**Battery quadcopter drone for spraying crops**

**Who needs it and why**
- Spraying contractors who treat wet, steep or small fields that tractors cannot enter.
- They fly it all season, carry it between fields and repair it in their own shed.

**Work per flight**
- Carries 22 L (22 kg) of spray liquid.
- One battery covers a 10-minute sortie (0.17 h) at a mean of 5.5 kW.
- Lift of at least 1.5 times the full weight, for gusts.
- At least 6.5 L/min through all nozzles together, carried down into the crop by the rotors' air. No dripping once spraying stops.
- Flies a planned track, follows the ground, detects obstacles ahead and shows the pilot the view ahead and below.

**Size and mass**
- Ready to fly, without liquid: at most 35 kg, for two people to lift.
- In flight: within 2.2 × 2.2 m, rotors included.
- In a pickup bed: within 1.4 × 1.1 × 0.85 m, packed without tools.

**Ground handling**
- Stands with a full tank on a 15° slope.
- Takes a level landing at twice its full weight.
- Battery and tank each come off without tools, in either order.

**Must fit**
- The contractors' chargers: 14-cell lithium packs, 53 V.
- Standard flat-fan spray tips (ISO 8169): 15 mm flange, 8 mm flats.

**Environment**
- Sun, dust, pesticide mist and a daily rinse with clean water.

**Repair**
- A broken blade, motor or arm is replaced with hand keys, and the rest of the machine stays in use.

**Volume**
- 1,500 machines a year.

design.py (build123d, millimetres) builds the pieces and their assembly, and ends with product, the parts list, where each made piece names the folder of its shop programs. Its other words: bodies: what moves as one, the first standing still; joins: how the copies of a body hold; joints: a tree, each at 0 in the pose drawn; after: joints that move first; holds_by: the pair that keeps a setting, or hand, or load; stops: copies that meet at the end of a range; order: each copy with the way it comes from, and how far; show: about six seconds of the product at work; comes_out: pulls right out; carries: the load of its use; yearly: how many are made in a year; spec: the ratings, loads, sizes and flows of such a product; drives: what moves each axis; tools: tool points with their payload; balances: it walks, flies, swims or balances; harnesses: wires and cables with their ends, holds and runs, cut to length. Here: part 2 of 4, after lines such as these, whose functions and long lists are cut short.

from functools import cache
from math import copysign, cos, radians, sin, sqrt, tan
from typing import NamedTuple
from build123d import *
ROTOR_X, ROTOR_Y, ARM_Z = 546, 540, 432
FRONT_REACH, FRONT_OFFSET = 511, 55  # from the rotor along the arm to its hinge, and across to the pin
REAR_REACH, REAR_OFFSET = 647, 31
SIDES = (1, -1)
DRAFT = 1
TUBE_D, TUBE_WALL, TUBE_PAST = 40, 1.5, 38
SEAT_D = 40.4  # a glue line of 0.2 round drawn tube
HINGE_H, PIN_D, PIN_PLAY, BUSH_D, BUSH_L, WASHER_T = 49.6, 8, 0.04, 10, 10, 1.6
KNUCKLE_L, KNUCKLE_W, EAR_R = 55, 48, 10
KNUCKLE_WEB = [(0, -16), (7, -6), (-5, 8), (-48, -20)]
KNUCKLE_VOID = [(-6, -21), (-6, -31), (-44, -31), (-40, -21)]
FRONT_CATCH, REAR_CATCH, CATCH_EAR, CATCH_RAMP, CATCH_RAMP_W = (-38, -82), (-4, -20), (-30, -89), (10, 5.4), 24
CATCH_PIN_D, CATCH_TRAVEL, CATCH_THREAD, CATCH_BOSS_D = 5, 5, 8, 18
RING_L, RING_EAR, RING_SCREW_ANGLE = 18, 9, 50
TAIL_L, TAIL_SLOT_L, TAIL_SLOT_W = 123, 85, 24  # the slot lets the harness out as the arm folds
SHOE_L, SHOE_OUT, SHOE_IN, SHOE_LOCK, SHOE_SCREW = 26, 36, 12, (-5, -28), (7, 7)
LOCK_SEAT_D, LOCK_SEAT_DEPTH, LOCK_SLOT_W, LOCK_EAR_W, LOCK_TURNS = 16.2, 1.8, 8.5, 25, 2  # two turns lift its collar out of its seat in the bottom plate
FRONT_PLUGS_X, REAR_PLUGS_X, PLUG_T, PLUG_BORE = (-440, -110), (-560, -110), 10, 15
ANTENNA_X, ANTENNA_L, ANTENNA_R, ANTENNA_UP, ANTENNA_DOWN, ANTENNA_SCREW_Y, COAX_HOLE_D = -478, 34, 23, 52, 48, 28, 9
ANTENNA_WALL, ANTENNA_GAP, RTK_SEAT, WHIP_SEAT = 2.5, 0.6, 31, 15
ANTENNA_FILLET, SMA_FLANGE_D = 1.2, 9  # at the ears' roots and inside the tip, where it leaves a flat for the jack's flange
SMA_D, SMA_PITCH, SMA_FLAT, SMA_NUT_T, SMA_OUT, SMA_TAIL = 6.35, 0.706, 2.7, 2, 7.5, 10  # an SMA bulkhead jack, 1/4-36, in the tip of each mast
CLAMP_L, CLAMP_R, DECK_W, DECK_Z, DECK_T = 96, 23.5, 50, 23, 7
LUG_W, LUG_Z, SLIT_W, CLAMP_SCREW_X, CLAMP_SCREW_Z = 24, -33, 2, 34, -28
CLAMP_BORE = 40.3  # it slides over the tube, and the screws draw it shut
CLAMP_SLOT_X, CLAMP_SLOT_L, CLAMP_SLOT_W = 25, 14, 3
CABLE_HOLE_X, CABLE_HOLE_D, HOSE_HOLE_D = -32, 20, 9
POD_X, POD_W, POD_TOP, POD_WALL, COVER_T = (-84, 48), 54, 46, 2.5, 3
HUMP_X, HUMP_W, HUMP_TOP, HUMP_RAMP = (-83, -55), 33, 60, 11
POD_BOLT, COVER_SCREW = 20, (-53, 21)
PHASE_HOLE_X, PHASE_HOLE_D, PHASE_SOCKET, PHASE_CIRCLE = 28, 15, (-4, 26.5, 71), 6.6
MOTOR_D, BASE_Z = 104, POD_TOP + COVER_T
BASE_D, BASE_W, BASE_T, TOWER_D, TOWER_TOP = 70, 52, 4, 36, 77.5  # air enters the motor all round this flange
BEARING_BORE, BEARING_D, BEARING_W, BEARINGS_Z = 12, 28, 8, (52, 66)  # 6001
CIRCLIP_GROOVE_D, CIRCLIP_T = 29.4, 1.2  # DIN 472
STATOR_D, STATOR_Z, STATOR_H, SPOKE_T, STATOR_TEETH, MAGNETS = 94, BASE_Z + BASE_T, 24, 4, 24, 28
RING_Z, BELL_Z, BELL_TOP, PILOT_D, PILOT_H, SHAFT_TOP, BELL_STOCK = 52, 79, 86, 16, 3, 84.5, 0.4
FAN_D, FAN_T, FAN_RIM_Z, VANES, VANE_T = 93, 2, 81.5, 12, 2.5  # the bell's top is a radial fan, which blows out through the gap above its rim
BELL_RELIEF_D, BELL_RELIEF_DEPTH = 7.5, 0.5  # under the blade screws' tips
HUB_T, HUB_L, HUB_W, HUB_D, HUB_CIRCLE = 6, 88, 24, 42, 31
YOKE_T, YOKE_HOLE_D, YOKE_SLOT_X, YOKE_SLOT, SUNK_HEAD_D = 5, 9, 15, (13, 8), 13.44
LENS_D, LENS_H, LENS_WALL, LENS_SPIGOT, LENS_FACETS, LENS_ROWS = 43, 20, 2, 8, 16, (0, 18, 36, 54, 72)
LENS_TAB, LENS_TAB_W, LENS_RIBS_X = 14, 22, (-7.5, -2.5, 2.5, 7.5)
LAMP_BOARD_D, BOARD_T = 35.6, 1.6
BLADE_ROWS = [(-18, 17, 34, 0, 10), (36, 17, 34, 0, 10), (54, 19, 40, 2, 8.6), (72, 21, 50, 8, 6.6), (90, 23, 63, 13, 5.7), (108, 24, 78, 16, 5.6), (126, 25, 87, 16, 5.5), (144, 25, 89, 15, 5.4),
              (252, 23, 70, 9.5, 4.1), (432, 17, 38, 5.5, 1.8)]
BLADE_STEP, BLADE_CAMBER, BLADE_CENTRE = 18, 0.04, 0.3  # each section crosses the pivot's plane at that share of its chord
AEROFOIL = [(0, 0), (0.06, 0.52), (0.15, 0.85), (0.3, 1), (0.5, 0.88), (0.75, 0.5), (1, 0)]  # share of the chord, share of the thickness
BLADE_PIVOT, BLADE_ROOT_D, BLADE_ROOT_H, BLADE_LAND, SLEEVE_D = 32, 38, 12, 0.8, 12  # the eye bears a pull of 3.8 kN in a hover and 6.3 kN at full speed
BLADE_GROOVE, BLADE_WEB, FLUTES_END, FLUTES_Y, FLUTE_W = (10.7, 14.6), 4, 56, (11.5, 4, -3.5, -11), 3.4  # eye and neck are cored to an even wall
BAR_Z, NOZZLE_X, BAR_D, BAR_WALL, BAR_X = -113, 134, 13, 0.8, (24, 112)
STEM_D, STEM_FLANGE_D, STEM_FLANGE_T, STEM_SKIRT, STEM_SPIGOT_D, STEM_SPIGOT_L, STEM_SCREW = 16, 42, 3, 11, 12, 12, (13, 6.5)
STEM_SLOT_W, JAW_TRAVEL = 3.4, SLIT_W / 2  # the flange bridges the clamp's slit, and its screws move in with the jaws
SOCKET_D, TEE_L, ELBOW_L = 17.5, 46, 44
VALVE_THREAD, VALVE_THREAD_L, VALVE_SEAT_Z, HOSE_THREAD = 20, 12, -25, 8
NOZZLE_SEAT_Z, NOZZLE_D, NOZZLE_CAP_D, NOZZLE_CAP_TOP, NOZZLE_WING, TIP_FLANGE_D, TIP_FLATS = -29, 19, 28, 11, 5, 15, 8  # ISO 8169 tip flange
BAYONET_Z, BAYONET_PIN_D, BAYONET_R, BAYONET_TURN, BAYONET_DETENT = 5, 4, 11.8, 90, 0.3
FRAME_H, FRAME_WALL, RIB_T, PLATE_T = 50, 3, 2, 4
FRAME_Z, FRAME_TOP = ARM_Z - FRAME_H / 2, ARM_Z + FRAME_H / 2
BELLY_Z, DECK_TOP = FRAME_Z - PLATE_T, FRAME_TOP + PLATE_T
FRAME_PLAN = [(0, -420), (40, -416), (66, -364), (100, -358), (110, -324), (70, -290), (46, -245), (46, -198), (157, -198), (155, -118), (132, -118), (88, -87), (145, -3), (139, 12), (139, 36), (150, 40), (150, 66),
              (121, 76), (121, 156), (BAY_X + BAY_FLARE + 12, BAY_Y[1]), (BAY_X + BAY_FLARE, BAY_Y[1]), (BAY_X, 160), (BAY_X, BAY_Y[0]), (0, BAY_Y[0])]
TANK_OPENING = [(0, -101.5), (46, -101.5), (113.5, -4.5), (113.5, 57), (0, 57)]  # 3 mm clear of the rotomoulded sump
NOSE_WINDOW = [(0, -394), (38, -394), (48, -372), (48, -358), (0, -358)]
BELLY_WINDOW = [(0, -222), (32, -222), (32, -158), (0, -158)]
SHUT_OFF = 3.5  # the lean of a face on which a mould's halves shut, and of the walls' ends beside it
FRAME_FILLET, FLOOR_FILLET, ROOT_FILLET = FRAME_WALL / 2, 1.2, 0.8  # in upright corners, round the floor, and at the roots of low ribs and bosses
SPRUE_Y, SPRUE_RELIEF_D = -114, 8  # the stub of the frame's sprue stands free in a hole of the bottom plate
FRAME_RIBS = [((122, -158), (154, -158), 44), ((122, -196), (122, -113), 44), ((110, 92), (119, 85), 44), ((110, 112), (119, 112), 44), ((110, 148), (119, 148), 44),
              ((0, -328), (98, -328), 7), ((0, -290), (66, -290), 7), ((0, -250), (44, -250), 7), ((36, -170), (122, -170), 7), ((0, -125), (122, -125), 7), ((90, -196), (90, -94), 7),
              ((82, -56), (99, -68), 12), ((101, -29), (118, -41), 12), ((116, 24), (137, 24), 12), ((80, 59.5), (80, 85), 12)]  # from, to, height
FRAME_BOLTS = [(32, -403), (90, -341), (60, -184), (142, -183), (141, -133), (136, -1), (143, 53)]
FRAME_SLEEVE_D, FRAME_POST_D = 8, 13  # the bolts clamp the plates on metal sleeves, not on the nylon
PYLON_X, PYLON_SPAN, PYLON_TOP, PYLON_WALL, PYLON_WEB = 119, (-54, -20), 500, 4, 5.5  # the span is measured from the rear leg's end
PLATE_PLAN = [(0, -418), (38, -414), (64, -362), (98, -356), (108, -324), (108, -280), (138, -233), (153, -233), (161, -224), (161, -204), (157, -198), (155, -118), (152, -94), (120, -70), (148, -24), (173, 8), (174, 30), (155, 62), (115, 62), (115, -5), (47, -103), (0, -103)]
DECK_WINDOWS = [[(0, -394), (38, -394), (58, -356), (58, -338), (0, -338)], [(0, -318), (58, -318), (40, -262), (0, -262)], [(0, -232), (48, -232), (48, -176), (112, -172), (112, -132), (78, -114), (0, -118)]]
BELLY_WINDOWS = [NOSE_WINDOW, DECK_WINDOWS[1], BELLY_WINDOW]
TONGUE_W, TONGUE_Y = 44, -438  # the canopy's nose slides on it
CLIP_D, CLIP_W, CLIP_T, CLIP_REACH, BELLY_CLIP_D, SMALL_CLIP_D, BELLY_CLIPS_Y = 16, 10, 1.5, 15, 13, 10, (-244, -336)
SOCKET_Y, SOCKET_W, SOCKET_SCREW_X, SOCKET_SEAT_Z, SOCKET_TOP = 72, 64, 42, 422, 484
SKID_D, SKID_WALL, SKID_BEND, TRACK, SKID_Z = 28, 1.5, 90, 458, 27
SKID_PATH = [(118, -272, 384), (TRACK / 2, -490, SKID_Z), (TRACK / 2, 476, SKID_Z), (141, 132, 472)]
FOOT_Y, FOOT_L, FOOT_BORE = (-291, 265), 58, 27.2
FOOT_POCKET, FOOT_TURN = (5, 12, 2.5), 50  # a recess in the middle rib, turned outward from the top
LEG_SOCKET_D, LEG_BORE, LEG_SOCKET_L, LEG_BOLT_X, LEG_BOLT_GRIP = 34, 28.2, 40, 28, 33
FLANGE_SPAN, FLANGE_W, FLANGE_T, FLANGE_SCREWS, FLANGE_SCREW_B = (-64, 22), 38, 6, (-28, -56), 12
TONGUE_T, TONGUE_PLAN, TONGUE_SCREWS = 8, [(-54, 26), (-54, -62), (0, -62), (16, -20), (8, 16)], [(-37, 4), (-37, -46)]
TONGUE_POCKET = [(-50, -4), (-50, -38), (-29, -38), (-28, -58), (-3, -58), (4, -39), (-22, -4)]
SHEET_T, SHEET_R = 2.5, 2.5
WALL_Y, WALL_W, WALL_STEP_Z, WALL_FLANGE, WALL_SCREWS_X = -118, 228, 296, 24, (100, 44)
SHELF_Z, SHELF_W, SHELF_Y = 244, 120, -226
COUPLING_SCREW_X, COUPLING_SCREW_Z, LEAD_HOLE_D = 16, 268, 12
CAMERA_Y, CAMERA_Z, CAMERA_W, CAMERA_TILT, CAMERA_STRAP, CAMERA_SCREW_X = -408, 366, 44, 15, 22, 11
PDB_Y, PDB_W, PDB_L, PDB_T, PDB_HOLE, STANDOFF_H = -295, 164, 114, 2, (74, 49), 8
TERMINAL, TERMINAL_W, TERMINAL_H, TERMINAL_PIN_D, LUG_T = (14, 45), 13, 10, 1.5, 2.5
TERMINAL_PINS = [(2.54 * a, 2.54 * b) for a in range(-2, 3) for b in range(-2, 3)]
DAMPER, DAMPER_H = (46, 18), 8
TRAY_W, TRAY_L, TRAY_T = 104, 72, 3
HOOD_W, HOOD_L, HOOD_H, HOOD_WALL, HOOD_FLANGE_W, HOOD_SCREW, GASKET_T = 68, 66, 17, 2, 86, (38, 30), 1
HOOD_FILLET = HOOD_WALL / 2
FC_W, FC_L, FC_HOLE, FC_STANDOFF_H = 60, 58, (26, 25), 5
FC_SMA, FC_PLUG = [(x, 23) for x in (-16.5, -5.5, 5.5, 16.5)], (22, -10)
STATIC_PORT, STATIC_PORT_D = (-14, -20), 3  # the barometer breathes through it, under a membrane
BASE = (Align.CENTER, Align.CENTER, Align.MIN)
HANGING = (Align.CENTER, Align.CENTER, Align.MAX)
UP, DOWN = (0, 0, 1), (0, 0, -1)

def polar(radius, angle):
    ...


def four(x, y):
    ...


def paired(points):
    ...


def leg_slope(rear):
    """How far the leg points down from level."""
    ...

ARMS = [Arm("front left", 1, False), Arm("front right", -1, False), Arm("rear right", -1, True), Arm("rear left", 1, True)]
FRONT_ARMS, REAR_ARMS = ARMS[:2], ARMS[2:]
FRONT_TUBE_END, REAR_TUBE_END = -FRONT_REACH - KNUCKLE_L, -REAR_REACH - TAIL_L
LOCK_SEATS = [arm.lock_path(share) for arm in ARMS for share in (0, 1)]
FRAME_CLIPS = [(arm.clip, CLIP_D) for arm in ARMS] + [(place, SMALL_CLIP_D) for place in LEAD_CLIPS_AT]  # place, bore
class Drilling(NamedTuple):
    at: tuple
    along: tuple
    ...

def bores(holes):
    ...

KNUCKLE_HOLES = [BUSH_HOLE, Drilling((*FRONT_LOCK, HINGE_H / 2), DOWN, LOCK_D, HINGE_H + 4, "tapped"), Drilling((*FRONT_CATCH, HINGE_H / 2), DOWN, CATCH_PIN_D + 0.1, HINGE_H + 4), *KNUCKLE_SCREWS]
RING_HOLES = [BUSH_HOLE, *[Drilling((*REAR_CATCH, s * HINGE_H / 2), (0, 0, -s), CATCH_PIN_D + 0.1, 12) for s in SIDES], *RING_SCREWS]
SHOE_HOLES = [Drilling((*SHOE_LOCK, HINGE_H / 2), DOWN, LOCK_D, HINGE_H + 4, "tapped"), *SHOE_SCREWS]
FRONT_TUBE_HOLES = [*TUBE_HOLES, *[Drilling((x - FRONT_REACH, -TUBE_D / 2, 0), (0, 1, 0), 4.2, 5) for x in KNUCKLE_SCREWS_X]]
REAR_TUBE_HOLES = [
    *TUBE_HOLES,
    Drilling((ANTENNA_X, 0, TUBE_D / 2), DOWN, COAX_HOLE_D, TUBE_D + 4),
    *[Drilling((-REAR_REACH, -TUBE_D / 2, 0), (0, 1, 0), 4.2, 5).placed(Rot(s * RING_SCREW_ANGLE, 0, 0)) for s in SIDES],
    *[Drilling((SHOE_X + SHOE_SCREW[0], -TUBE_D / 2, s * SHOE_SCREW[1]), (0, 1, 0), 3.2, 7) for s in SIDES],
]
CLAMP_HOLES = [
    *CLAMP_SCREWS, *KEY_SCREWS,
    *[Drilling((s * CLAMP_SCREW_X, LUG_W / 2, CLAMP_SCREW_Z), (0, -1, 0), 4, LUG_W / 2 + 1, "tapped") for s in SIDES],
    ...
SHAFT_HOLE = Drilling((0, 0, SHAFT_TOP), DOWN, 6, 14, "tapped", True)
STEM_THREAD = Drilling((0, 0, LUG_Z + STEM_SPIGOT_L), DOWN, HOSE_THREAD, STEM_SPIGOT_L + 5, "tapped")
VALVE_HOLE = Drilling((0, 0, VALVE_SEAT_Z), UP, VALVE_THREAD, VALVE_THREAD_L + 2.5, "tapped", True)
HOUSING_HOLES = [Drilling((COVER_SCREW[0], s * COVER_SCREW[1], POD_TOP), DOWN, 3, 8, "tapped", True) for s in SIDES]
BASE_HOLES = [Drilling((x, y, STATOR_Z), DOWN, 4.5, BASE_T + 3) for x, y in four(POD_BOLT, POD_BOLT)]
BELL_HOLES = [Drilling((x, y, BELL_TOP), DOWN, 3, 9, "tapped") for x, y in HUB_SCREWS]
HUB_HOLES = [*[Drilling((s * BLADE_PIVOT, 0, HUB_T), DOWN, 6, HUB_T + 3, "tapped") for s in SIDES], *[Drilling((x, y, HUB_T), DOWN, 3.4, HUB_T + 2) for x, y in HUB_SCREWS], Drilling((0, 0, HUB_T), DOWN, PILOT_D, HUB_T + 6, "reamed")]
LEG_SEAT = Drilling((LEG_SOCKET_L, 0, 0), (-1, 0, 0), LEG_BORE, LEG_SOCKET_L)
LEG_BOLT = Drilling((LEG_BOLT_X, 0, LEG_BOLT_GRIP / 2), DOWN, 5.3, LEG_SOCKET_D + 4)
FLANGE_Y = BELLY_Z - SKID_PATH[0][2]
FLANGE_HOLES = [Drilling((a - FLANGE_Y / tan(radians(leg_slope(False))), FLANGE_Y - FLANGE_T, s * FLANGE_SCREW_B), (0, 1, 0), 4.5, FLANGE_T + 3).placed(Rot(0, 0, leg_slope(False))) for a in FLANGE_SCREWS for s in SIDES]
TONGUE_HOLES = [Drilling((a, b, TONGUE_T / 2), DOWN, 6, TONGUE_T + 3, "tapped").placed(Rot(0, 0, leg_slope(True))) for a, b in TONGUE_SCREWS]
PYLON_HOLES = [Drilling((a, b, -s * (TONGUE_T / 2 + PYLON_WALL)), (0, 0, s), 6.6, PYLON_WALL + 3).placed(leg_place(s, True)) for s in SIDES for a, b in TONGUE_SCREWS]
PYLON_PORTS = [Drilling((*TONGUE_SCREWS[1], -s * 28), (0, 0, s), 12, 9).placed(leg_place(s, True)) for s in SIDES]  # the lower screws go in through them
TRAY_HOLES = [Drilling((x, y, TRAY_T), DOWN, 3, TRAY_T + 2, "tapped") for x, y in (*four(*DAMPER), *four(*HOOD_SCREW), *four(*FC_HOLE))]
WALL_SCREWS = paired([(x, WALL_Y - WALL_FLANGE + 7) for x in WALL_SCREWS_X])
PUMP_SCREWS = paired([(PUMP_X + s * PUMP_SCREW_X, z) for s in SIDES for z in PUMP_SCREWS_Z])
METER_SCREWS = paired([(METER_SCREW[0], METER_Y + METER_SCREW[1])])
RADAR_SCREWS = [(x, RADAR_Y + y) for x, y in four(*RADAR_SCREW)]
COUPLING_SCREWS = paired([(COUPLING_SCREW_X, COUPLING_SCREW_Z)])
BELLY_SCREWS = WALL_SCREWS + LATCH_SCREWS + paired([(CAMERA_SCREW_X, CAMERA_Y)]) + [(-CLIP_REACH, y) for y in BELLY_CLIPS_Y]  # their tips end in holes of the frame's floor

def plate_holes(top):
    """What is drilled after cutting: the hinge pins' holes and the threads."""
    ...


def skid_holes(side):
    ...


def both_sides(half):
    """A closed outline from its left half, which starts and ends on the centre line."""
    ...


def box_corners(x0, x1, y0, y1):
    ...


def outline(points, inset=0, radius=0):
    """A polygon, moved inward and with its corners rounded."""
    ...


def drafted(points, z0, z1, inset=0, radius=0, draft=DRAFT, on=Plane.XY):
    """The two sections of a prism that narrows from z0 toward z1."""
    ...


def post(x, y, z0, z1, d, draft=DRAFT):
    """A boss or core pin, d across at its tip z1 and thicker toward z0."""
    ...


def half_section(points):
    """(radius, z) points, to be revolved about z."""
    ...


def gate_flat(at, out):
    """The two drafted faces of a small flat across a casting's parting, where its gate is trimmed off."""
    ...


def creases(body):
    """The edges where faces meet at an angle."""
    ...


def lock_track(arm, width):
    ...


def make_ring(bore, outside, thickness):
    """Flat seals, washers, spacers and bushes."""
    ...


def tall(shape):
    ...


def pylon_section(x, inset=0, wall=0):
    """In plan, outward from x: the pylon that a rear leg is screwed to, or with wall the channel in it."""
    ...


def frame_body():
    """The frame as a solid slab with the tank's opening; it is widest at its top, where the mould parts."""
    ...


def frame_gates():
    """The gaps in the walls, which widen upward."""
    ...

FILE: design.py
def make_frame(drilled=True):
    """A ribbed tub, open at the top, round the tank's opening and the battery's bay."""
    floor = FRAME_Z + FRAME_WALL
    seats = [tuple((place * Pos(0, -CLIP_REACH, -d / 2 - CLIP_T)).position) for place, d in FRAME_CLIPS] + [(s * SOCKET_SCREW_X, SOCKET_Y, SOCKET_SEAT_Z) for s in SIDES]
    ribs = []
    for side, (start, end, height) in [(side, rib) for rib in FRAME_RIBS for side in SIDES if side > 0 or rib[1][0]]:
        a, b = Vector(side * start[0], start[1]), Vector(side * end[0], end[1])
        along = (b - a).normalized()
        across = Vector(UP).cross(along) * (RIB_T / 2)
        ribs.append(loft(drafted([a - along - across, b - across, b + across, a - along + across], floor + height, floor, draft=-0.6), ruled=True, mode=Mode.PRIVATE))
    with BuildPart(mode=Mode.PRIVATE) as ribbing:
        extrude(Plane.XY.offset(FRAME_Z) * outline(box_corners(-ROTOR_X, ROTOR_X, -ROTOR_Y, ROTOR_Y)), FRAME_WALL)
        add([rib for rib in ribs if not tall(rib)])
        add([post(x, y, floor, z, 8.5) for x, y, z in seats])
        fillet(ribbing.edges().group_by(Axis.Z)[2].filter_by(lambda edge: edge.length < ROTOR_Y), ROOT_FILLET)
    with BuildPart(mode=Mode.PRIVATE) as room:
        loft(drafted(both_sides(FRAME_PLAN), FRAME_TOP, floor, FRAME_WALL, 2, 0.6), ruled=True)
        loft(drafted(both_sides(TANK_OPENING), FRAME_TOP, floor, -FRAME_WALL, 7, -0.6), ruled=True, mode=Mode.SUBTRACT)
        add([*filter(tall, ribs)], mode=Mode.SUBTRACT)
        add([post(x, y, floor, FRAME_TOP, FRAME_POST_D, 0.6) for x, y in paired(FRAME_BOLTS)], mode=Mode.SUBTRACT)
        fillet([*filter(tall, creases(room.part))], FRAME_FILLET)
        fillet(room.edges().group_by(Axis.Z)[0], FLOOR_FILLET)
        add(frame_gates())
        for side in SIDES:
            with BuildPart() as channel:
                loft(drafted([(side * x, y) for x, y in pylon_section(PYLON_X - 4, PYLON_WEB, PYLON_WALL)], floor, PYLON_TOP, radius=FRAME_FILLET, draft=-0.55), ruled=True)
                fillet(channel.edges().group_by(Axis.Z)[0], ROOT_FILLET)
                add([*filter(tall, ribs)], mode=Mode.SUBTRACT)
        add(ribbing.part, mode=Mode.SUBTRACT)
    with BuildPart() as frame:
        add(frame_body())
        add(room.part, mode=Mode.SUBTRACT)
        add([post(x, y, FRAME_TOP, FRAME_Z, FRAME_SLEEVE_D + 0.05, 0.55) for x, y in paired(FRAME_BOLTS)] + [post(x, y, z, floor, 3, 0.6) for x, y, z in seats], mode=Mode.SUBTRACT)
        add([post(x, y, floor, FRAME_Z, 6) for x, y in BELLY_SCREWS], mode=Mode.SUBTRACT)
        for window in (NOSE_WINDOW, BELLY_WINDOW):
            loft(drafted(both_sides(window), floor, FRAME_Z, radius=5), ruled=True, mode=Mode.SUBTRACT)
        if drilled:
            add(bores(PYLON_HOLES + PYLON_PORTS), mode=Mode.SUBTRACT)
    return frame.part


def plate_blank(top):
    """As the laser cuts it. The lock screws run in slots of the bottom one, whose ends stop the arms."""
    with BuildSketch(mode=Mode.PRIVATE) as blank:
        add(outline(both_sides(PLATE_PLAN), radius=5))
        if top:
            add(outline(box_corners(-TONGUE_W / 2, TONGUE_W / 2, TONGUE_Y, TONGUE_Y + 34), radius=5))
        else:
            add([lock_track(arm, LOCK_EAR_W) for arm in FRONT_ARMS])
            with Locations([tuple(arm.catch.position)[:2] for arm in REAR_ARMS]):
                Circle(CATCH_BOSS_D / 2)
            add([lock_track(arm, LOCK_SLOT_W) for arm in ARMS], mode=Mode.SUBTRACT)
            with Locations((0, SPRUE_Y)):
                Circle(SPRUE_RELIEF_D / 2, mode=Mode.SUBTRACT)
        for window in DECK_WINDOWS if top else BELLY_WINDOWS:
            add(outline(both_sides(window), radius=5), mode=Mode.SUBTRACT)
        with Locations(paired(FRAME_BOLTS)):
            Circle(5.5 / 2, mode=Mode.SUBTRACT)
    return blank.sketch


def make_plate(top):
    with BuildPart() as plate:
        extrude(plate_blank(top), PLATE_T, dir=UP)
        add(bores(plate_holes(top)), mode=Mode.SUBTRACT)
        if not top:
            with Locations(LOCK_SEATS):
                Cylinder(LOCK_SEAT_D / 2, LOCK_SEAT_DEPTH, align=BASE, mode=Mode.SUBTRACT)
    return plate.part


def make_top_plate():
    return make_plate(True)


def make_bottom_plate():
    return make_plate(False)


# ---- Landing gear


def skid_corners(side):
    return [Vector(side * x, y, z) for x, y, z in SKID_PATH]


def make_skid(side):
    with BuildPart() as skid:
        with BuildLine() as path:
            FilletPolyline(*skid_corners(side), radius=SKID_BEND)
        with BuildSketch(Plane(path.line @ 0, z_dir=path.line % 0)):
            Circle(SKID_D / 2)
            Circle(SKID_D / 2 - SKID_WALL, mode=Mode.SUBTRACT)
        sweep(path=path.line)
        add(bores(skid_holes(side)), mode=Mode.SUBTRACT)
    return skid.part


def make_left_skid():
    return make_skid(1)


def make_right_skid():
    return make_skid(-1)


def make_foot():
    """A ribbed collar along z, stretched over the skid."""
    bore, r, end = FOOT_BORE / 2, SKID_Z, FOOT_L / 2
    half = [(bore, end), (r - 6, end), (r - 1, end - 4), (r, 13), (r - 4, 12), (r - 4, 8), (r, 7)]
    with BuildPart() as foot:
        revolve(half_section([*half, *[(a, -z) for a, z in half[::-1]]]), Axis.Z)
        fillet([e for e in foot.edges().filter_by(GeomType.CIRCLE) if e.radius > r - 2], 2)
        width, length, depth = FOOT_POCKET
        loft(drafted(box_corners(-length / 2, length / 2, -width / 2, width / 2), -r, depth - r, radius=1, draft=5, on=Plane.XZ), ruled=True, mode=Mode.SUBTRACT)
    return foot.part


def leg_core(length):
    """A leg socket's bore as cast."""
    return Solid.make_cone(LEG_BORE / 2 - 0.3, LEG_BORE / 2 - 0.3 - length * tan(radians(DRAFT)), length, Plane(LEG_SEAT.at, x_dir=(0, 1, 1), z_dir=LEG_SEAT.along))


def leg_bolt_seats():
    return [post(LEG_BOLT_X, 0, side * LEG_SOCKET_D, side * LEG_BOLT_GRIP / 2, 12, 10) for side in SIDES]


def make_front_leg_socket(drilled=True):
    """x runs down the leg from the tube's end; the die parts at z = 0."""
    slope = leg_slope(False)
    level, heel = Plane.XY.rotated((0, 0, slope)), -FLANGE_Y / tan(radians(slope))
    with BuildPart() as socket:
        extrude(Plane.YZ.offset(LEG_SOCKET_L) * Face(Wire.make_circle(LEG_SOCKET_D / 2)), -2 * LEG_SOCKET_L)
        split(bisect_by=Plane(level.from_local_coords((0, FLANGE_Y - 1)), z_dir=level.y_dir), keep=Keep.BOTTOM)
        for side in SIDES:
            loft(drafted(box_corners(heel + FLANGE_SPAN[0], heel + FLANGE_SPAN[1], FLANGE_Y - FLANGE_T - 0.1, FLANGE_Y), 0, side * FLANGE_W / 2, radius=1, draft=0.7, on=level), ruled=True)
            loft(drafted([(heel + FLANGE_SPAN[0] + 4, FLANGE_Y - 3), (heel, FLANGE_Y - 3), polar(LEG_SOCKET_L - 4, -slope - 20)], 0, side * 2.5, on=level), ruled=True)  # gusset
        for plane in gate_flat((socket.part.bounding_box().min.X + 1.8, 0, 0), (-1, 0, 0)):
            split(bisect_by=plane, keep=Keep.BOTTOM)
        add([leg_core(2 * LEG_SOCKET_L), *leg_bolt_seats()], mode=Mode.SUBTRACT)
        if drilled:
            add(bores([LEG_SEAT, LEG_BOLT, *FLANGE_HOLES]), mode=Mode.SUBTRACT)
    return socket.part


def make_rear_leg_socket(drilled=True):
    """x runs down the leg from the tube's end; the tongue lies against the frame's pylon."""
    level = Plane.XY.rotated((0, 0, leg_slope(True)))
    with BuildPart() as socket:
        extrude(Plane.YZ.offset(LEG_SOCKET_L) * Face(Wire.make_circle(LEG_SOCKET_D / 2)), -LEG_SOCKET_L - 3)
        add(Solid.make_cone(LEG_SOCKET_D / 2, 3, 2, Plane((-3, 0, 0), z_dir=(-1, 0, 0))))
        for side in SIDES:
            loft(drafted(TONGUE_PLAN, 0, side * TONGUE_T / 2, radius=4, draft=3, on=level), ruled=True)
            loft(drafted(TONGUE_POCKET, side * TONGUE_T / 2, side * 2, radius=3, draft=10, on=level), ruled=True, mode=Mode.SUBTRACT)
        for plane in gate_flat((socket.part.bounding_box().min.X + 0.9, 0, 0), (-1, 0, 0)):
            split(bisect_by=plane, keep=Keep.BOTTOM)
        add([leg_core(LEG_SOCKET_L), *leg_bolt_seats()], mode=Mode.SUBTRACT)
        if drilled:
            add(bores([LEG_SEAT, LEG_BOLT, *TONGUE_HOLES]), mode=Mode.SUBTRACT)
    return socket.part


# ---- Sheet brackets


def channel_section(corners):
    """A bent strip of sheet from the four corners of its outside."""
    a, b, c, d = map(Vector, corners)
    leg, back = (a - b).normalized() * SHEET_T, (c - b).normalized() * SHEET_T
    face = outline([a, b, c, d, d - back, c + leg - back, b + leg + back, a + back])
    for bends, radius in (((b, c), SHEET_R + SHEET_T), ((b + leg + back, c + leg - back), SHEET_R)):
        face = face.fillet_2d(radius, [face.vertices().sort_by_distance(p)[0] for p in bends])
    return face


WALL_FACE = [(0, BELLY_Z), (WALL_W / 2, BELLY_Z), (WALL_W / 2, WALL_STEP_Z), (SHELF_W / 2 + 12, WALL_STEP_Z), (SHELF_W / 2, WALL_STEP_Z - 12), (SHELF_W / 2, SHELF_Z), (0, SHELF_Z)]


def make_pump_wall():
    """It hangs from the bottom plate; its shelf carries the meter and the terrain radar."""
    with BuildPart() as wall:
        extrude(Plane.YZ * channel_section([(WALL_Y - WALL_FLANGE, BELLY_Z), (WALL_Y, BELLY_Z), (WALL_Y, SHELF_Z), (SHELF_Y, SHELF_Z)]), WALL_W / 2, both=True)
        extrude(Plane.XZ * outline(both_sides(WALL_FACE)), -SHELF_Y, mode=Mode.INTERSECT)
        add(bores([Drilling((x, y, BELLY_Z), DOWN, 4.5, SHEET_T) for x, y in WALL_SCREWS]), mode=Mode.SUBTRACT)
        add(bores([Drilling((x, y, SHELF_Z), UP, 4.5, SHEET_T) for x, y in RADAR_SCREWS + METER_SCREWS]), mode=Mode.SUBTRACT)
        add(bores([Drilling((x, WALL_Y, z), (0, -1, 0), 4.5, SHEET_T) for x, z in COUPLING_SCREWS + PUMP_SCREWS]), mode=Mode.SUBTRACT)
        add(bores([Drilling((0, WALL_Y, COUPLING_SCREW_Z), (0, -1, 0), LEAD_HOLE_D, SHEET_T)]), mode=Mode.SUBTRACT)
    return wall.part


def make_camera_bracket():
    half, end = CAMERA_W / 2 + SHEET_T, CAMERA_Z - CAMERA_STRAP / 2
    with BuildPart() as bracket:
        extrude(Plane.XZ * channel_section([(half, end), (half, BELLY_Z), (-half, BELLY_Z), (-half, end)]), CAMERA_STRAP / 2, both=True)
        with BuildSketch(Plane.YZ):
            SlotCenterPoint((0, BELLY_Z), (0, CAMERA_Z), CAMERA_STRAP)
        extrude(amount=half, both=True, mode=Mode.INTERSECT)
        add(bores([Drilling((half, 0, CAMERA_Z), (-1, 0, 0), 4.5, 2 * half), *[Drilling((s * CAMERA_SCREW_X, 0, BELLY_Z), DOWN, 4.5, SHEET_T) for s in SIDES]]), mode=Mode.SUBTRACT)
    return bracket.part


# ---- Arms


def make_front_tube():
    with BuildPart() as tube:
        with BuildSketch(Plane.YZ.offset(FRONT_TUBE_END)):
            Circle(TUBE_D / 2)
            Circle(TUBE_D / 2 - TUBE_WALL, mode=Mode.SUBTRACT)
        extrude(amount=TUBE_PAST - FRONT_TUBE_END)
        add(bores(FRONT_TUBE_HOLES), mode=Mode.SUBTRACT)
    return tube.part


def make_rear_tube():
    with BuildPart() as tube:
        with BuildSketch(Plane.YZ.offset(REAR_TUBE_END)):
            Circle(TUBE_D / 2)
            Circle(TUBE_D / 2 - TUBE_WALL, mode=Mode.SUBTRACT)
        extrude(amount=TUBE_PAST - REAR_TUBE_END)
        with BuildSketch(Plane.XZ), Locations((REAR_TUBE_END, 0)):
            SlotOverall(2 * TAIL_SLOT_L, TAIL_SLOT_W)
        extrude(amount=-TUBE_D, mode=Mode.SUBTRACT)
        add(bores(REAR_TUBE_HOLES), mode=Mode.SUBTRACT)
    return tube.part


def knuckle_section():
    near, far = KNUCKLE_W / 2 - FRONT_OFFSET, -KNUCKLE_W / 2 - FRONT_OFFSET
    with BuildSketch(mode=Mode.PRIVATE) as section:
        add(outline([(-KNUCKLE_L, near), (-KNUCKLE_L, CATCH_EAR[1]), CATCH_EAR, (CATCH_EAR[0], far), (0, far), *KNUCKLE_WEB], radius=2))
        Circle(EAR_R)
        add(outline(KNUCKLE_VOID, radius=2), mode=Mode.SUBTRACT)
    return section.sketch


def make_knuckle():
    """The root of a front arm, cut from an extrusion; its origin is the middle of the hinge."""
    with BuildPart() as knuckle:
        extrude(knuckle_section(), HINGE_H / 2, both=True)
        add(bores([Drilling((0, -FRONT_OFFSET, 0), (-1, 0, 0), SEAT_D, KNUCKLE_L)]), mode=Mode.SUBTRACT)
        add(Solid.make_cone(SEAT_D / 2, SEAT_D / 2 + 0.5, 0.5, Plane((-0.5, -FRONT_OFFSET, 0), z_dir=(1, 0, 0))), mode=Mode.SUBTRACT)
        for side in SIDES:
            edge = Vector(-KNUCKLE_L, side * HINGE_H / 2)
            extrude(Plane.XZ.offset(-CATCH_EAR[1]) * outline([edge, edge + (CATCH_RAMP[0], 0), edge - (0, side * CATCH_RAMP[1])]), -CATCH_RAMP_W, mode=Mode.SUBTRACT)
        add(bores(KNUCKLE_HOLES), mode=Mode.SUBTRACT)
    return knuckle.part


def hinge_ring_section():
    with BuildSketch(mode=Mode.PRIVATE) as section:
        add(outline(box_corners(-REAR_OFFSET, RING_EAR, -HINGE_H / 2, HINGE_H / 2)))
        fillet(section.vertices().group_by(Axis.X)[-1], 1)
        with Locations((-REAR_OFFSET, 0)):
            Circle(HINGE_H / 2)
            Circle(SEAT_D / 2, mode=Mode.SUBTRACT)
    return section.sketch


def make_hinge_ring():
    """A rear arm turns on it; its origin is the middle of the hinge."""
    with BuildPart() as ring:
        extrude(Plane.YZ * hinge_ring_section(), RING_L / 2, both=True)
        add(bores(RING_HOLES), mode=Mode.SUBTRACT)
    return ring.part


def tail_shoe_section():
    with BuildSketch(mode=Mode.PRIVATE) as section:
        add(outline(box_corners(-SHOE_OUT, SHOE_IN, -HINGE_H / 2, HINGE_H / 2), radius=1))
        Circle(SEAT_D / 2, mode=Mode.SUBTRACT)
    return section.sketch


def make_tail_shoe():
    """The inboard end of a rear arm bears on the plates through it."""
    with BuildPart() as shoe:
        extrude(Plane.YZ * tail_shoe_section(), SHOE_L / 2, both=True)
        add(bores(SHOE_HOLES), mode=Mode.SUBTRACT)
    return shoe.part


PIN_GRIP, PIN_R = FRAME_H + 2 * PLATE_T - 0.8, (PIN_D - PIN_PLAY) / 2
PIN_PROFILE = [(2.3, -PIN_GRIP - 12), (3, -PIN_GRIP - 11.3), (3, -PIN_GRIP), (PIN_R - 0.4, -PIN_GRIP), (PIN_R, 0.4 - PIN_GRIP), (PIN_R, 0), (6, 0), (6, 4)]
PIN_KEY, PIN_KEY_DEPTH = 4, 3  # a hexagon key holds the pin while its nut is tightened


def make_hinge_pin():
    with BuildPart() as pin:
        revolve(half_section([(0, PIN_PROFILE[0][1]), *PIN_PROFILE, (0, PIN_PROFILE[-1][1])]), Axis.Z)
        with BuildSketch(pin.faces().sort_by(Axis.Z)[-1]):
            RegularPolygon(PIN_KEY / 2, 6, major_radius=False)
        extrude(amount=-PIN_KEY_DEPTH, mode=Mode.SUBTRACT)
    return pin.part


def make_harness_bush():
    """A foam disc that centres the harness in the tube."""
    return make_ring(PLUG_BORE, TUBE_D - 2 * TUBE_WALL + 1.5, PLUG_T)


def antenna_cone(height, tip_d, wall=0):
    waist = (ANTENNA_L + tip_d) / 4
    rows = [(0, ANTENNA_L / 2, ANTENNA_R, 4), (24, waist, waist + 2, 10), (height - wall, tip_d / 2, tip_d / 2, tip_d / 2 - 1)]
    return Solid.make_loft([(Plane.XY.offset(z) * outline(box_corners(-x, x, -y, y), wall, radius - wall)).outer_wire() for z, x, y, radius in rows], ruled=True)


def make_antenna_clamp(height, tip_d):
    """Half a clamp: a saddle on the tube, a hollow cone and two ears."""
    with BuildPart() as clamp:
        add(antenna_cone(height, tip_d))
        loft(drafted(box_corners(-6, 6, -ANTENNA_SCREW_Y - 5, ANTENNA_SCREW_Y + 5), 0, 4, radius=4), ruled=True)
        fillet(clamp.edges(Select.NEW).group_by(Axis.Z)[-1], ANTENNA_FILLET)
        split(bisect_by=Plane.XY.offset(ANTENNA_GAP / 2), keep=Keep.TOP)
        with BuildPart(mode=Mode.SUBTRACT) as room:
            add(antenna_cone(height, tip_d, ANTENNA_WALL))
            fillet(room.edges().group_by(Axis.Z)[-1], min(ANTENNA_FILLET, (tip_d - SMA_FLANGE_D) / 2 - ANTENNA_WALL))
        Cylinder(TUBE_D / 2, 2 * ANTENNA_L, rotation=(0, 90, 0), mode=Mode.SUBTRACT)
        keyed = post(0, 0, height - ANTENNA_WALL, height, SMA_D + 0.15).split(gate_flat((0, SMA_FLAT + 0.1, height), (0, 1, 0))[0], Keep.BOTTOM)  # its flat keeps the jack from turning
        add([keyed, *[post(0, s * ANTENNA_SCREW_Y, 0, 4, 3.4) for s in SIDES]], mode=Mode.SUBTRACT)
    return clamp.part


def make_upper_antenna_clamp():
    return make_antenna_clamp(ANTENNA_UP, RTK_SEAT)


def make_lower_antenna_clamp():
    return make_antenna_clamp(ANTENNA_DOWN, WHIP_SEAT)


# ---- Drive pod


def motor_clamp_section():
    with BuildSketch(mode=Mode.PRIVATE) as section:
        Circle(CLAMP_R)
        split(bisect_by=Plane.XZ.offset(-DECK_Z))
        add(outline(box_corners(-DECK_W / 2, DECK_W / 2, DECK_Z - DECK_T, DECK_Z), radius=1))
        add(outline(box_corners(-LUG_W / 2, LUG_W / 2, LUG_Z, 0), radius=1))
        Circle(CLAMP_BORE / 2, mode=Mode.SUBTRACT)
    return section.sketch


def make_motor_clamp():
    with BuildPart() as clamp:
        extrude(Plane.YZ * motor_clamp_section(), CLAMP_L / 2, both=True)
        Box(CLAMP_L, SLIT_W, -LUG_Z, align=HANGING, mode=Mode.SUBTRACT)
        with BuildSketch(Plane.XZ), GridLocations(2 * CLAMP_SLOT_X, 0, 2, 1):
            SlotOverall(CLAMP_SLOT_L, CLAMP_SLOT_W, rotation=90)
        extrude(amount=DECK_W, both=True, mode=Mode.SUBTRACT)
        add(bores(CLAMP_HOLES), mode=Mode.SUBTRACT)
    return clamp.part


POD_PLAN = box_corners(*POD_X, -POD_W / 2, POD_W / 2)


def make_controller_housing(drilled=True):
    floor = DECK_Z + POD_WALL
    with BuildPart() as housing:
        loft(drafted(POD_PLAN, POD_TOP, DECK_Z, radius=5), ruled=True)
        loft(drafted(POD_PLAN, POD_TOP, floor, POD_WALL - 0.3, 3, 2), ruled=True, mode=Mode.SUBTRACT)
        for x, y, r in [(x, y, 5.5) for x, y in four(POD_BOLT, POD_BOLT)] + [(*h.at[:2], 4.3) for h in HOUSING_HOLES]:  # bosses, joined to the walls
            loft(drafted(box_corners(x - r, x + r, y - copysign(r, y), copysign(POD_W / 2 - 1.1, y)), POD_TOP, floor, radius=1, draft=-1.5), ruled=True)
        add([post(x, y, POD_TOP, DECK_Z, 4.5, 1.5) for x, y in four(POD_BOLT, POD_BOLT)], mode=Mode.SUBTRACT)
        add([post(CABLE_HOLE_X, 0, floor, DECK_Z, CABLE_HOLE_D, 3), post(0, 0, floor, DECK_Z, HOSE_HOLE_D, 3)], mode=Mode.SUBTRACT)
        if drilled:
            add(bores(HOUSING_HOLES), mode=Mode.SUBTRACT)
    return housing.part


def hump(wall=0):
    """The two sections of the cover's hump, which slopes toward the motor."""
    foot, top = [box_corners(HUMP_X[0], x - wall / 4, -HUMP_W / 2, HUMP_W / 2) for x in (HUMP_X[1], HUMP_X[1] - HUMP_RAMP + 0.8 * wall)]
    return [Plane.XY.offset(POD_TOP) * outline(foot, wall, 4 - wall), Plane.XY.offset(HUMP_TOP - 1.25 * wall) * outline(top, wall + 0.7, 4 - wall)]

def make_controller_cover():
    """The motor stands on it; the hump takes the capacitors."""
    with BuildPart() as cover:
        loft(hump(), ruled=True)
        fillet(cover.edges().group_by(Axis.Z)[-1], 2.5)
        loft(drafted(POD_PLAN, POD_TOP, BASE_Z, radius=5, draft=2), ruled=True)
        loft(hump(2), ruled=True, mode=Mode.SUBTRACT)
        holes = [(PHASE_HOLE_X, 0, PHASE_HOLE_D), *[(*h.at[:2], h.d) for h in BASE_HOLES], *[(*h.at[:2], 3.4) for h in HOUSING_HOLES]]
        add([post(x, y, POD_TOP, BASE_Z, d, 3) for x, y, d in holes], mode=Mode.SUBTRACT)
    return cover.part


def make_motor_base(machined=True):
    """A flange, notched for the phase leads, and the tower that carries the bearings inside and centres the stator."""
    r, tower, bore, top = BASE_D / 2, TOWER_D / 2, BEARING_D / 2, STATOR_Z
    flange = [(11, BEARINGS_Z[0]), (10.8, BASE_Z), (r, BASE_Z), (r - 0.2, top)]
    with BuildPart() as base:
        if machined:
            revolve(half_section([*flange, (tower, top), (tower, TOWER_TOP - 0.5), (tower - 0.5, TOWER_TOP), (bore + 0.5, TOWER_TOP), (bore, TOWER_TOP - 0.5), (bore, BEARINGS_Z[0])]), Axis.Z)
            with Locations((0, 0, BEARINGS_Z[1] + BEARING_W)):
                Cylinder(CIRCLIP_GROOVE_D / 2, CIRCLIP_T + 0.1, align=BASE, mode=Mode.SUBTRACT)
            add(bores(BASE_HOLES), mode=Mode.SUBTRACT)
        else:
            revolve(half_section([*flange, (r - 0.22, top + 0.4), (tower + 0.8, top + 0.4), (tower + 0.3, TOWER_TOP), (bore - 0.3, TOWER_TOP), (bore - 0.9, BEARINGS_Z[0] + 0.4), (11.03, BEARINGS_Z[0] + 0.4)]), Axis.Z)
        loft(drafted(box_corners(-BASE_D, BASE_D, -BASE_W / 2, BASE_W / 2), BASE_Z, TOWER_TOP), ruled=True, mode=Mode.INTERSECT)
        notch = PHASE_HOLE_D / 2 + 1.2
        loft(drafted(box_corners(PHASE_HOLE_X - notch, BASE_D, -notch, notch), BASE_Z, top + 1, radius=8, draft=-3), ruled=True, mode=Mode.SUBTRACT)
    return base.part


def bell_room():
    """What the die's inner half fills; it meets the outer half in the fan's gap."""
    return half_section([(0, BELL_Z - 1), (FAN_D / 2 + 1.5, BELL_Z - 1), (FAN_D / 2 + 0.7, FAN_RIM_Z), (FAN_D / 2, BELL_TOP - FAN_T), (0, BELL_TOP - FAN_T)]).rotate(Axis.Z, 180 / VANES)


def make_motor_bell(machined=True):
    """It carries the blade hub on its pilot, and the magnet ring on a rim that the fan's vanes hold."""
    r, seat, nose, fan, under = MOTOR_D / 2, MOTOR_D / 2 - 2.03, BEARINGS_Z[1] + BEARING_W, FAN_D / 2, BELL_TOP - FAN_T
    s = 0 if machined else BELL_STOCK
    with BuildPart(mode=Mode.PRIVATE) as vane:
        loft(drafted(box_corners(18, r, -VANE_T / 2, VANE_T / 2), under, FAN_RIM_Z - 1, draft=3), ruled=True)
        revolve(bell_room(), Axis.Z, mode=Mode.INTERSECT)
    with BuildPart(mode=Mode.PRIVATE) as tip:
        loft([Plane.XY.offset(z) * outline(box_corners(fan - 2, end, -half, half)) for z, end, half in ((FAN_RIM_Z, r - 1, VANE_T), (BELL_TOP - 0.5, fan - 0.5, VANE_T - 0.3))], ruled=True)
        revolve(bell_room(), Axis.Z, mode=Mode.SUBTRACT)
    with BuildPart() as bell:
        revolve(half_section([(3.3, BELL_TOP + PILOT_H), (PILOT_D / 2 - 0.5, BELL_TOP + PILOT_H), (PILOT_D / 2 - 0.05, BELL_TOP), (fan - 0.5, BELL_TOP), (fan, under), (21, under), (19.5, BELL_TOP - 6),
                              (9, BELL_TOP - 6), (8.4, nose), (BEARING_BORE / 2 - s, nose), (BEARING_BORE / 2 - 1.8 * s, SHAFT_TOP + 0.5), (3.4, SHAFT_TOP + 0.5)]).rotate(Axis.Z, 180 / VANES), Axis.Z)
        with PolarLocations(0, VANES):
            add([vane.part, tip.part])
        revolve(half_section([(fan + 0.7, FAN_RIM_Z), (r - 0.8, FAN_RIM_Z), (r - 0.1, FAN_RIM_Z - 0.7), (r, BELL_Z - s), (seat + s, BELL_Z - s), (seat + s, BELL_Z - 1.5), (fan + 1, BELL_Z - 1.5)]).rotate(Axis.Z, 180 / VANES), Axis.Z)
        split(bisect_by=gate_flat((0, r - 0.35, BELL_Z), (0, 1, 0))[0], keep=Keep.BOTTOM)
        add([post(side * BLADE_PIVOT, 0, BELL_TOP, BELL_TOP - BELL_RELIEF_DEPTH, BELL_RELIEF_D, 20) for side in SIDES], mode=Mode.SUBTRACT)
        if machined:
            add(bores(BELL_HOLES), mode=Mode.SUBTRACT)
    return bell.part


SHAFT_PROFILE = [(BEARING_BORE / 2 - 0.5, SHAFT_TOP), (BEARING_BORE / 2, SHAFT_TOP - 0.5), (BEARING_BORE / 2, BEARINGS_Z[0]), (7.5, BEARINGS_Z[0]), (7.5, BEARINGS_Z[0] - 2)]


def make_motor_shaft():
    """Its head under the lower bearing takes the thrust."""
    with BuildPart() as shaft:
        revolve(half_section([(0, SHAFT_TOP), *SHAFT_PROFILE, (0, SHAFT_PROFILE[-1][1])]), Axis.Z)
        add(bores([SHAFT_HOLE]), mode=Mode.SUBTRACT)
    return shaft.part


SPACER_L = BEARINGS_Z[1] - BEARINGS_Z[0] - BEARING_W
INNER_SPACER, OUTER_SPACER = (12.1, 15.6, SPACER_L), (24, 27.8, SPACER_L)


def make_inner_spacer():
    return make_ring(*INNER_SPACER)


def make_outer_spacer():
    return make_ring(*OUTER_SPACER)


def hub_blank():
    with BuildSketch(mode=Mode.PRIVATE) as blank:
        SlotOverall(HUB_L, HUB_W)
        Circle(HUB_D / 2)
        fillet([v for v in blank.vertices() if abs(v.X) < HUB_D / 2], 6)
    return blank.sketch


def make_blade_hub():
    with BuildPart() as hub:
        extrude(hub_blank(), HUB_T)
        add(bores(HUB_HOLES), mode=Mode.SUBTRACT)
    return hub.part


def yoke_blank():
    with BuildSketch(mode=Mode.PRIVATE) as blank:
        SlotOverall(HUB_L, HUB_W)
        Circle(YOKE_HOLE_D / 2, mode=Mode.SUBTRACT)
        with GridLocations(2 * BLADE_PIVOT, 0, 2, 1):
            Circle(3.2, mode=Mode.SUBTRACT)
        with GridLocations(2 * YOKE_SLOT_X, 0, 2, 1):
            SlotOverall(*YOKE_SLOT, mode=Mode.SUBTRACT)
    return blank.sketch


def make_blade_yoke():
    with BuildPart() as yoke:
        extrude(yoke_blank(), YOKE_T)
        with Locations([(side * BLADE_PIVOT, 0, YOKE_T) for side in SIDES]):
            CounterSinkHole(3.2, SUNK_HEAD_D / 2, counter_sink_angle=90)
    return yoke.part


def blade_stations():
    """At even steps from the pivot: x, leading edge, trailing edge and thickness, with the edges as (y, z)."""
    stations = []
    for r in range(BLADE_ROWS[0][0], BLADE_ROWS[-1][0] + 1, BLADE_STEP):
        a, b = next((a, b) for a, b in zip(BLADE_ROWS, BLADE_ROWS[1:]) if r <= b[0])
        _, lead, chord, pitch, thick = [u + (v - u) * (r - a[0]) / (b[0] - a[0]) for u, v in zip(a, b)]
        width, drop = polar(chord, pitch)
        rise = BLADE_CENTRE * drop
        stations.append((r - BLADE_PIVOT, Vector(lead, rise), Vector(lead - width, rise - drop), thick))
    return stations


def blade_flutes(hand=1):
    """The grooves under the neck; they start in the eye's outer wall."""
    plans = [(box_corners(sqrt((BLADE_GROOVE[1] + 1.3) ** 2 - y ** 2), FLUTES_END, hand * y - FLUTE_W / 2, hand * y + FLUTE_W / 2), y / 10) for y in FLUTES_Y]
    return [Solid.make_loft([face.outer_wire() for face in drafted(plan, floor, -BLADE_ROOT_H / 2 - 1, radius=1.2, draft=-2)], ruled=True) for plan, floor in plans]


@cache
def make_ccw_blade():
    """Its origin is the middle of the pivot; it runs along +x with its leading edge toward +y."""
    land, shares = Vector(0, BLADE_LAND / 2), [t for t, _ in AEROFOIL]
    sections = []
    for x, lead, trail, thick in blade_stations():
        camber = BLADE_CAMBER * ((trail - lead).length - BLADE_ROWS[0][2])
        back, face = [Edge.make_spline([lead + (trail - lead) * t + land * side + Vector(0, side * (thick - BLADE_LAND) * full / 2 + 4 * t * (1 - t) * camber) for t, full in AEROFOIL], parameters=shares) for side in SIDES]
        sections.append(Plane.YZ.offset(x) * Face(Wire([back, Edge.make_line(trail + land, trail - land), face, Edge.make_line(lead - land, lead + land)])))
    with BuildPart() as blade:
        loft(sections)
        split(bisect_by=Plane.YZ.offset(2))
        r, h = BLADE_ROOT_D / 2, BLADE_ROOT_H / 2
        revolve(half_section([(0, -h), (r - 0.2, -h), (r, -1.3), (r, 1.3), (r - 0.2, h), (0, h)]).rotate(Axis.Z, 180), Axis.Z)
        for side in SIDES:
            (inner, outer), floor = BLADE_GROOVE, side * BLADE_WEB / 2
            revolve(half_section([(inner, side * h), (inner + 0.3, floor), (outer - 0.3, floor), (outer, side * h)]).rotate(Axis.Z, 180), Axis.Z, mode=Mode.SUBTRACT)
        add(blade_flutes(), mode=Mode.SUBTRACT)
        Cylinder(SLEEVE_D / 2 + 0.1, 2 * BLADE_ROOT_H, mode=Mode.SUBTRACT)
    return blade.part


def make_cw_blade():
    with BuildPart() as blade:
        mirror(make_ccw_blade(), Plane.XZ)
    return blade.part


def make_lamp_lens():
    """z runs outboard from the clamp's end: a spigot, a faceted dome and a tab that throws light downward."""
    r, w, spigot = LENS_D / 2, LENS_WALL, TUBE_D / 2 - 0.05
    with BuildPart() as lens:
        revolve(half_section([(0, -LENS_SPIGOT), (spigot - 0.1, -LENS_SPIGOT), (spigot, 0), (r, 0), (r - 0.1, w), (0, w)]), Axis.Z)
        loft(drafted(box_corners(-LENS_TAB_W / 2, LENS_TAB_W / 2, -r - LENS_TAB, -r + 2), 0, 3, radius=3), ruled=True)
        for x in LENS_RIBS_X:
            loft(drafted(box_corners(x - 1.2, x + 1.2, 2 - r - LENS_TAB, -r), 3, 4.5, draft=20), ruled=True)
        for wall, mode in ((0, Mode.ADD), (w, Mode.SUBTRACT)):
            for angle in LENS_ROWS:
                with BuildSketch(Plane.XY.offset((LENS_H - wall) * sin(radians(angle)))):
                    RegularPolygon((r - 2.5 - wall) * cos(radians(angle)), LENS_FACETS)
            loft(ruled=True, mode=mode)
        add(post(0, 0, -LENS_SPIGOT, 0, LAMP_BOARD_D + 0.3), mode=Mode.SUBTRACT)
    return lens.part


def make_lamp_board():
    with BuildPart() as board:
        Cylinder(LAMP_BOARD_D / 2, BOARD_T, align=BASE)
    return board.part


# ---- Spray bar


def make_spray_stem(tapped=True):
    """In the arm's coordinates: a spigot that screws on the hose elbow, a skirted flange and the down pipe."""
    r, flange, under, end, core = STEM_D / 2, STEM_FLANGE_D / 2, LUG_Z - STEM_FLANGE_T, BAR_Z + 8, STEM_THREAD.pilot.d / 2
    with BuildPart() as stem:
        revolve(half_section([(core + 0.02, LUG_Z + STEM_SPIGOT_L), (STEM_SPIGOT_D / 2 - 0.15, LUG_Z + STEM_SPIGOT_L), (STEM_SPIGOT_D / 2, LUG_Z), (flange - 2, LUG_Z), (flange - 0.2, LUG_Z - 2), (flange, LUG_Z - STEM_SKIRT), (flange - 2, LUG_Z - STEM_SKIRT), (flange - 2.4, under),
                              (r + 0.6, under), (r - 0.1, end), (r - 2.4, end), (4.9, under), (core + 0.14, LUG_Z)]), Axis.Z)
        with BuildSketch(Plane.XY.offset(LUG_Z)), Locations(four(STEM_SCREW[0], STEM_SCREW[1] - JAW_TRAVEL / 2)):
            SlotCenterToCenter(JAW_TRAVEL, STEM_SLOT_W, rotation=90)
        extrude(amount=-STEM_FLANGE_T, taper=-1, mode=Mode.SUBTRACT)
        if tapped:
            add(bores([STEM_THREAD]), mode=Mode.SUBTRACT)
    return stem.part


def socket_core(start, mouth, seat):
    """Along x: a passage from start, and from seat to mouth the socket for a bar tube."""
    return Plane.XY * outline([(start, 0), (start, 3.7), (seat, 4.5), (seat, BAR_D / 2 + 0.03), (mouth, BAR_D / 2 + 0.23), (mouth, 0)])


def tee_cores():
    """The passages, by the way that their cores draw."""
    with BuildPart(mode=Mode.PRIVATE) as top:
        revolve(half_section([(0, 6), (5.5, 6), (5.6, 8), (STEM_D / 2 - 0.03, 8), (STEM_D / 2 + 0.1, 18), (0, 18)]), Axis.Z)
    with BuildPart(mode=Mode.PRIVATE) as bottom:
        revolve(half_section([(0, 6), (7, 6), (7.4, -6.7), (9, -7.7), (9.2, VALVE_SEAT_Z), (0, VALVE_SEAT_Z)]), Axis.Z)
    with BuildPart(mode=Mode.PRIVATE) as side:
        revolve(socket_core(0, TEE_L, BAR_X[0]), Axis.X)
        add(bottom.part, mode=Mode.SUBTRACT)
    return {"+Z": top.part, "-Z": bottom.part, "+X": side.part, "-X": side.part.mirror(Plane.YZ)}


def make_spray_tee(tapped=True):
    with BuildPart() as tee:
        revolve(half_section([(0, 18), (10.5, 18), (10.5, -6), (13, -9), (13, VALVE_SEAT_Z), (0, VALVE_SEAT_Z)]).rotate(Axis.Z, 90), Axis.Z)
        revolve(outline(both_sides([(0, 7.3), (BAR_X[0] - 4, 7.3), (BAR_X[0] - 2, SOCKET_D / 2), (TEE_L, SOCKET_D / 2), (TEE_L, 0), (0, 0)])), Axis.X)
        add(list(tee_cores().values()), mode=Mode.SUBTRACT)
        if tapped:
            add(bores([VALVE_HOLE]), mode=Mode.SUBTRACT)
    return tee.part


def make_bar_tube():
    with BuildPart() as tube:
        with BuildSketch(Plane.YZ.offset(BAR_X[0] - NOZZLE_X)):
            Circle(BAR_D / 2)
            Circle(BAR_D / 2 - BAR_WALL, mode=Mode.SUBTRACT)
        extrude(amount=BAR_X[1] - BAR_X[0])
    return tube.part


def elbow_cores():
    with BuildPart(mode=Mode.PRIVATE) as down:
        revolve(half_section([(0, 6.5), (4.3, 6.5), (4.6, -15), (5.4, -17), (5.6, NOZZLE_SEAT_Z), (0, NOZZLE_SEAT_Z)]), Axis.Z)
    with BuildPart(mode=Mode.PRIVATE) as side:
        revolve(socket_core(0, -ELBOW_L, BAR_X[1] - NOZZLE_X), Axis.X)
        add(down.part, mode=Mode.SUBTRACT)
    return {"-Z": down.part, "-X": side.part}


def bayonet_pins(z, reach):
    return [Solid.make_cone(BAYONET_PIN_D / 2 + 0.1, BAYONET_PIN_D / 2 + 0.1 - reach * tan(radians(0.6)), reach, Plane((0, 0, z), x_dir=(1, 0, 0), z_dir=(0, side, 0))) for side in SIDES]


def make_nozzle_elbow():
    seat = BAR_X[1] - NOZZLE_X
    with BuildPart() as elbow:
        revolve(half_section([(0, 9.2), (6, 9), (7, 8), (7, -14), (NOZZLE_D / 2, -17), (NOZZLE_D / 2, NOZZLE_SEAT_Z), (0, NOZZLE_SEAT_Z)]), Axis.Z)
        revolve(outline([(0, 0), (0, 6), (seat + 5, 6.8), (seat + 2, SOCKET_D / 2), (-ELBOW_L, SOCKET_D / 2), (-ELBOW_L, 0)]), Axis.X)
        add(bayonet_pins(NOZZLE_SEAT_Z + BAYONET_Z, BAYONET_R))
        add(list(elbow_cores().values()), mode=Mode.SUBTRACT)
    return elbow.part


def nozzle_cap_bore():
    """The rooms for the elbow, which is flared, and for the seal, and the slot that keys the tip."""
    r = NOZZLE_D / 2 + 0.15
    with BuildPart(mode=Mode.PRIVATE) as bore:
        revolve(half_section([(0, NOZZLE_CAP_TOP), (r + NOZZLE_CAP_TOP * tan(radians(SHUT_OFF)), NOZZLE_CAP_TOP), (r, -0.8), (8.2, -0.8), (8.1, -5), (0, -5)]).rotate(Axis.Z, 135), Axis.Z)
        loft(drafted(box_corners(-5.9, 5.9, -TIP_FLATS / 2 - 0.15, TIP_FLATS / 2 + 0.15), -5, -9, radius=1.5), ruled=True)
    return bore.part


def make_nozzle_cap():
    """A quarter-turn cap; the elbow's end is z = 0. The seal springs the elbow's pins into the detents at the grooves' ends, where the fan lies along the bar."""
    r, top, nose, groove = NOZZLE_CAP_D / 2, NOZZLE_CAP_TOP, NOZZLE_D / 2, BAYONET_R + 0.3
    roof = BAYONET_Z + BAYONET_PIN_D / 2 - BAYONET_DETENT
    with BuildPart(mode=Mode.PRIVATE) as track:
        revolve(half_section([(nose, -3), (groove + 0.2, -3), (groove, top), (nose + 0.2, top)]).rotate(Axis.Z, 225), Axis.Z)
        loft(drafted(box_corners(-2.2, r, -2.6, r), -3, top), ruled=True, mode=Mode.INTERSECT)
        extrude(Plane.YZ * outline([(2.4, top), (2.5, roof + 1.5), (6.5, roof), (r, roof), (r, top)]), r, both=True, mode=Mode.SUBTRACT)  # the lead-in and the roof
    with BuildPart() as cap:
        revolve(half_section([(0, top), (r, top), (r - 0.3, -3), (nose - 0.1, -3), (nose - 0.3, -7.5), (nose - 1.5, -9), (0, -9)]), Axis.Z)
        split(bisect_by=gate_flat((0, r - 0.2, top), (0, 1, 0))[1], keep=Keep.BOTTOM)
        for side in SIDES:
            loft(drafted(box_corners(side * (r - 1.2), side * (r + NOZZLE_WING), -1.6, 1.6), top, -6, radius=0.8), ruled=True)  # wings
        add(nozzle_cap_bore(), mode=Mode.SUBTRACT)
        with PolarLocations(0, 2):
            add(track.part, mode=Mode.SUBTRACT)
        add(bayonet_pins(BAYONET_Z, BAYONET_R + 0.1), mode=Mode.SUBTRACT)
    return cap.part


# ---- Electronics


def make_board(width, length, thickness, holes, legs, leg_d):
    with BuildPart() as board:
        with BuildSketch():
            RectangleRounded(width, length, 3)
            with Locations(holes):
                Circle(1.6, mode=Mode.SUBTRACT)
            with Locations(legs):
                Circle(leg_d / 2, mode=Mode.SUBTRACT)
        extrude(amount=thickness)
    return board.part


def make_distribution_board():
    return make_board(PDB_W, PDB_L, PDB_T, four(*PDB_HOLE) + four(*DAMPER), [(x + a, y + b) for x, y in paired([TERMINAL]) for a, b in TERMINAL_PINS], TERMINAL_PIN_D)


def make_control_board():
    return make_board(FC_W, FC_L, BOARD_T, four(*FC_HOLE), [(x + a, y + b) for x, y in FC_SMA for a, b in [(0, 0), *four(2.54, 2.54)]], 1.7)


def tray_blank():
    return outline(box_corners(-TRAY_W / 2, TRAY_W / 2, -TRAY_L / 2, TRAY_L / 2), radius=6)


def make_control_tray():
    with BuildPart() as tray:
        extrude(tray_blank(), TRAY_T)
        add(bores(TRAY_HOLES), mode=Mode.SUBTRACT)
    return tray.part


HOOD_PLAN = box_corners(-HOOD_W / 2, HOOD_W / 2, -HOOD_L / 2, HOOD_L / 2)


def hood_flange():
    with BuildSketch(mode=Mode.PRIVATE) as flange:
        RectangleRounded(HOOD_FLANGE_W, TRAY_L, 3)
        add(outline(HOOD_PLAN, HOOD_WALL, 3), mode=Mode.SUBTRACT)
        with Locations(four(*HOOD_SCREW)):
            Circle(1.7, mode=Mode.SUBTRACT)
    return flange.sketch


def make_control_gasket():
    with BuildPart() as gasket:
        extrude(hood_flange(), GASKET_T)
    return gasket.part


def make_control_hood():
    with BuildPart() as hood:
        extrude(hood_flange(), HOOD_WALL)
        loft(drafted(HOOD_PLAN, 0, HOOD_H, radius=5), ruled=True)
        fillet(hood.edges(Select.NEW).group_by(Axis.Z)[-1], HOOD_FILLET)
        fillet(hood.edges().group_by(Axis.Z)[-1], HOOD_FILLET + HOOD_WALL)
        with BuildPart(mode=Mode.SUBTRACT) as room:
            loft(drafted(HOOD_PLAN, 0, HOOD_H - HOOD_WALL, HOOD_WALL, 3), ruled=True)
            fillet(room.edges().group_by(Axis.Z)[-1], HOOD_FILLET)
        add(bores([*[Drilling((x, y, HOOD_H), DOWN, 6.5, HOOD_WALL) for x, y in FC_SMA], Drilling((*FC_PLUG, HOOD_H), DOWN, 8.2, HOOD_WALL), Drilling((*STATIC_PORT, HOOD_H), DOWN, STATIC_PORT_D, HOOD_WALL)]), mode=Mode.SUBTRACT)
    return hood.part


# ---- Bought units


def block(x0, x1, y0, y1, z0, z1, radius=0):
    return Solid.extrude(Plane.XY.offset(z0) * outline(box_corners(x0, x1, y0, y1), radius=radius), (0, 0, z1 - z0))


def rod(at, along, d, length):
    return Solid.make_cylinder(d / 2, length, Plane(at, z_dir=along))
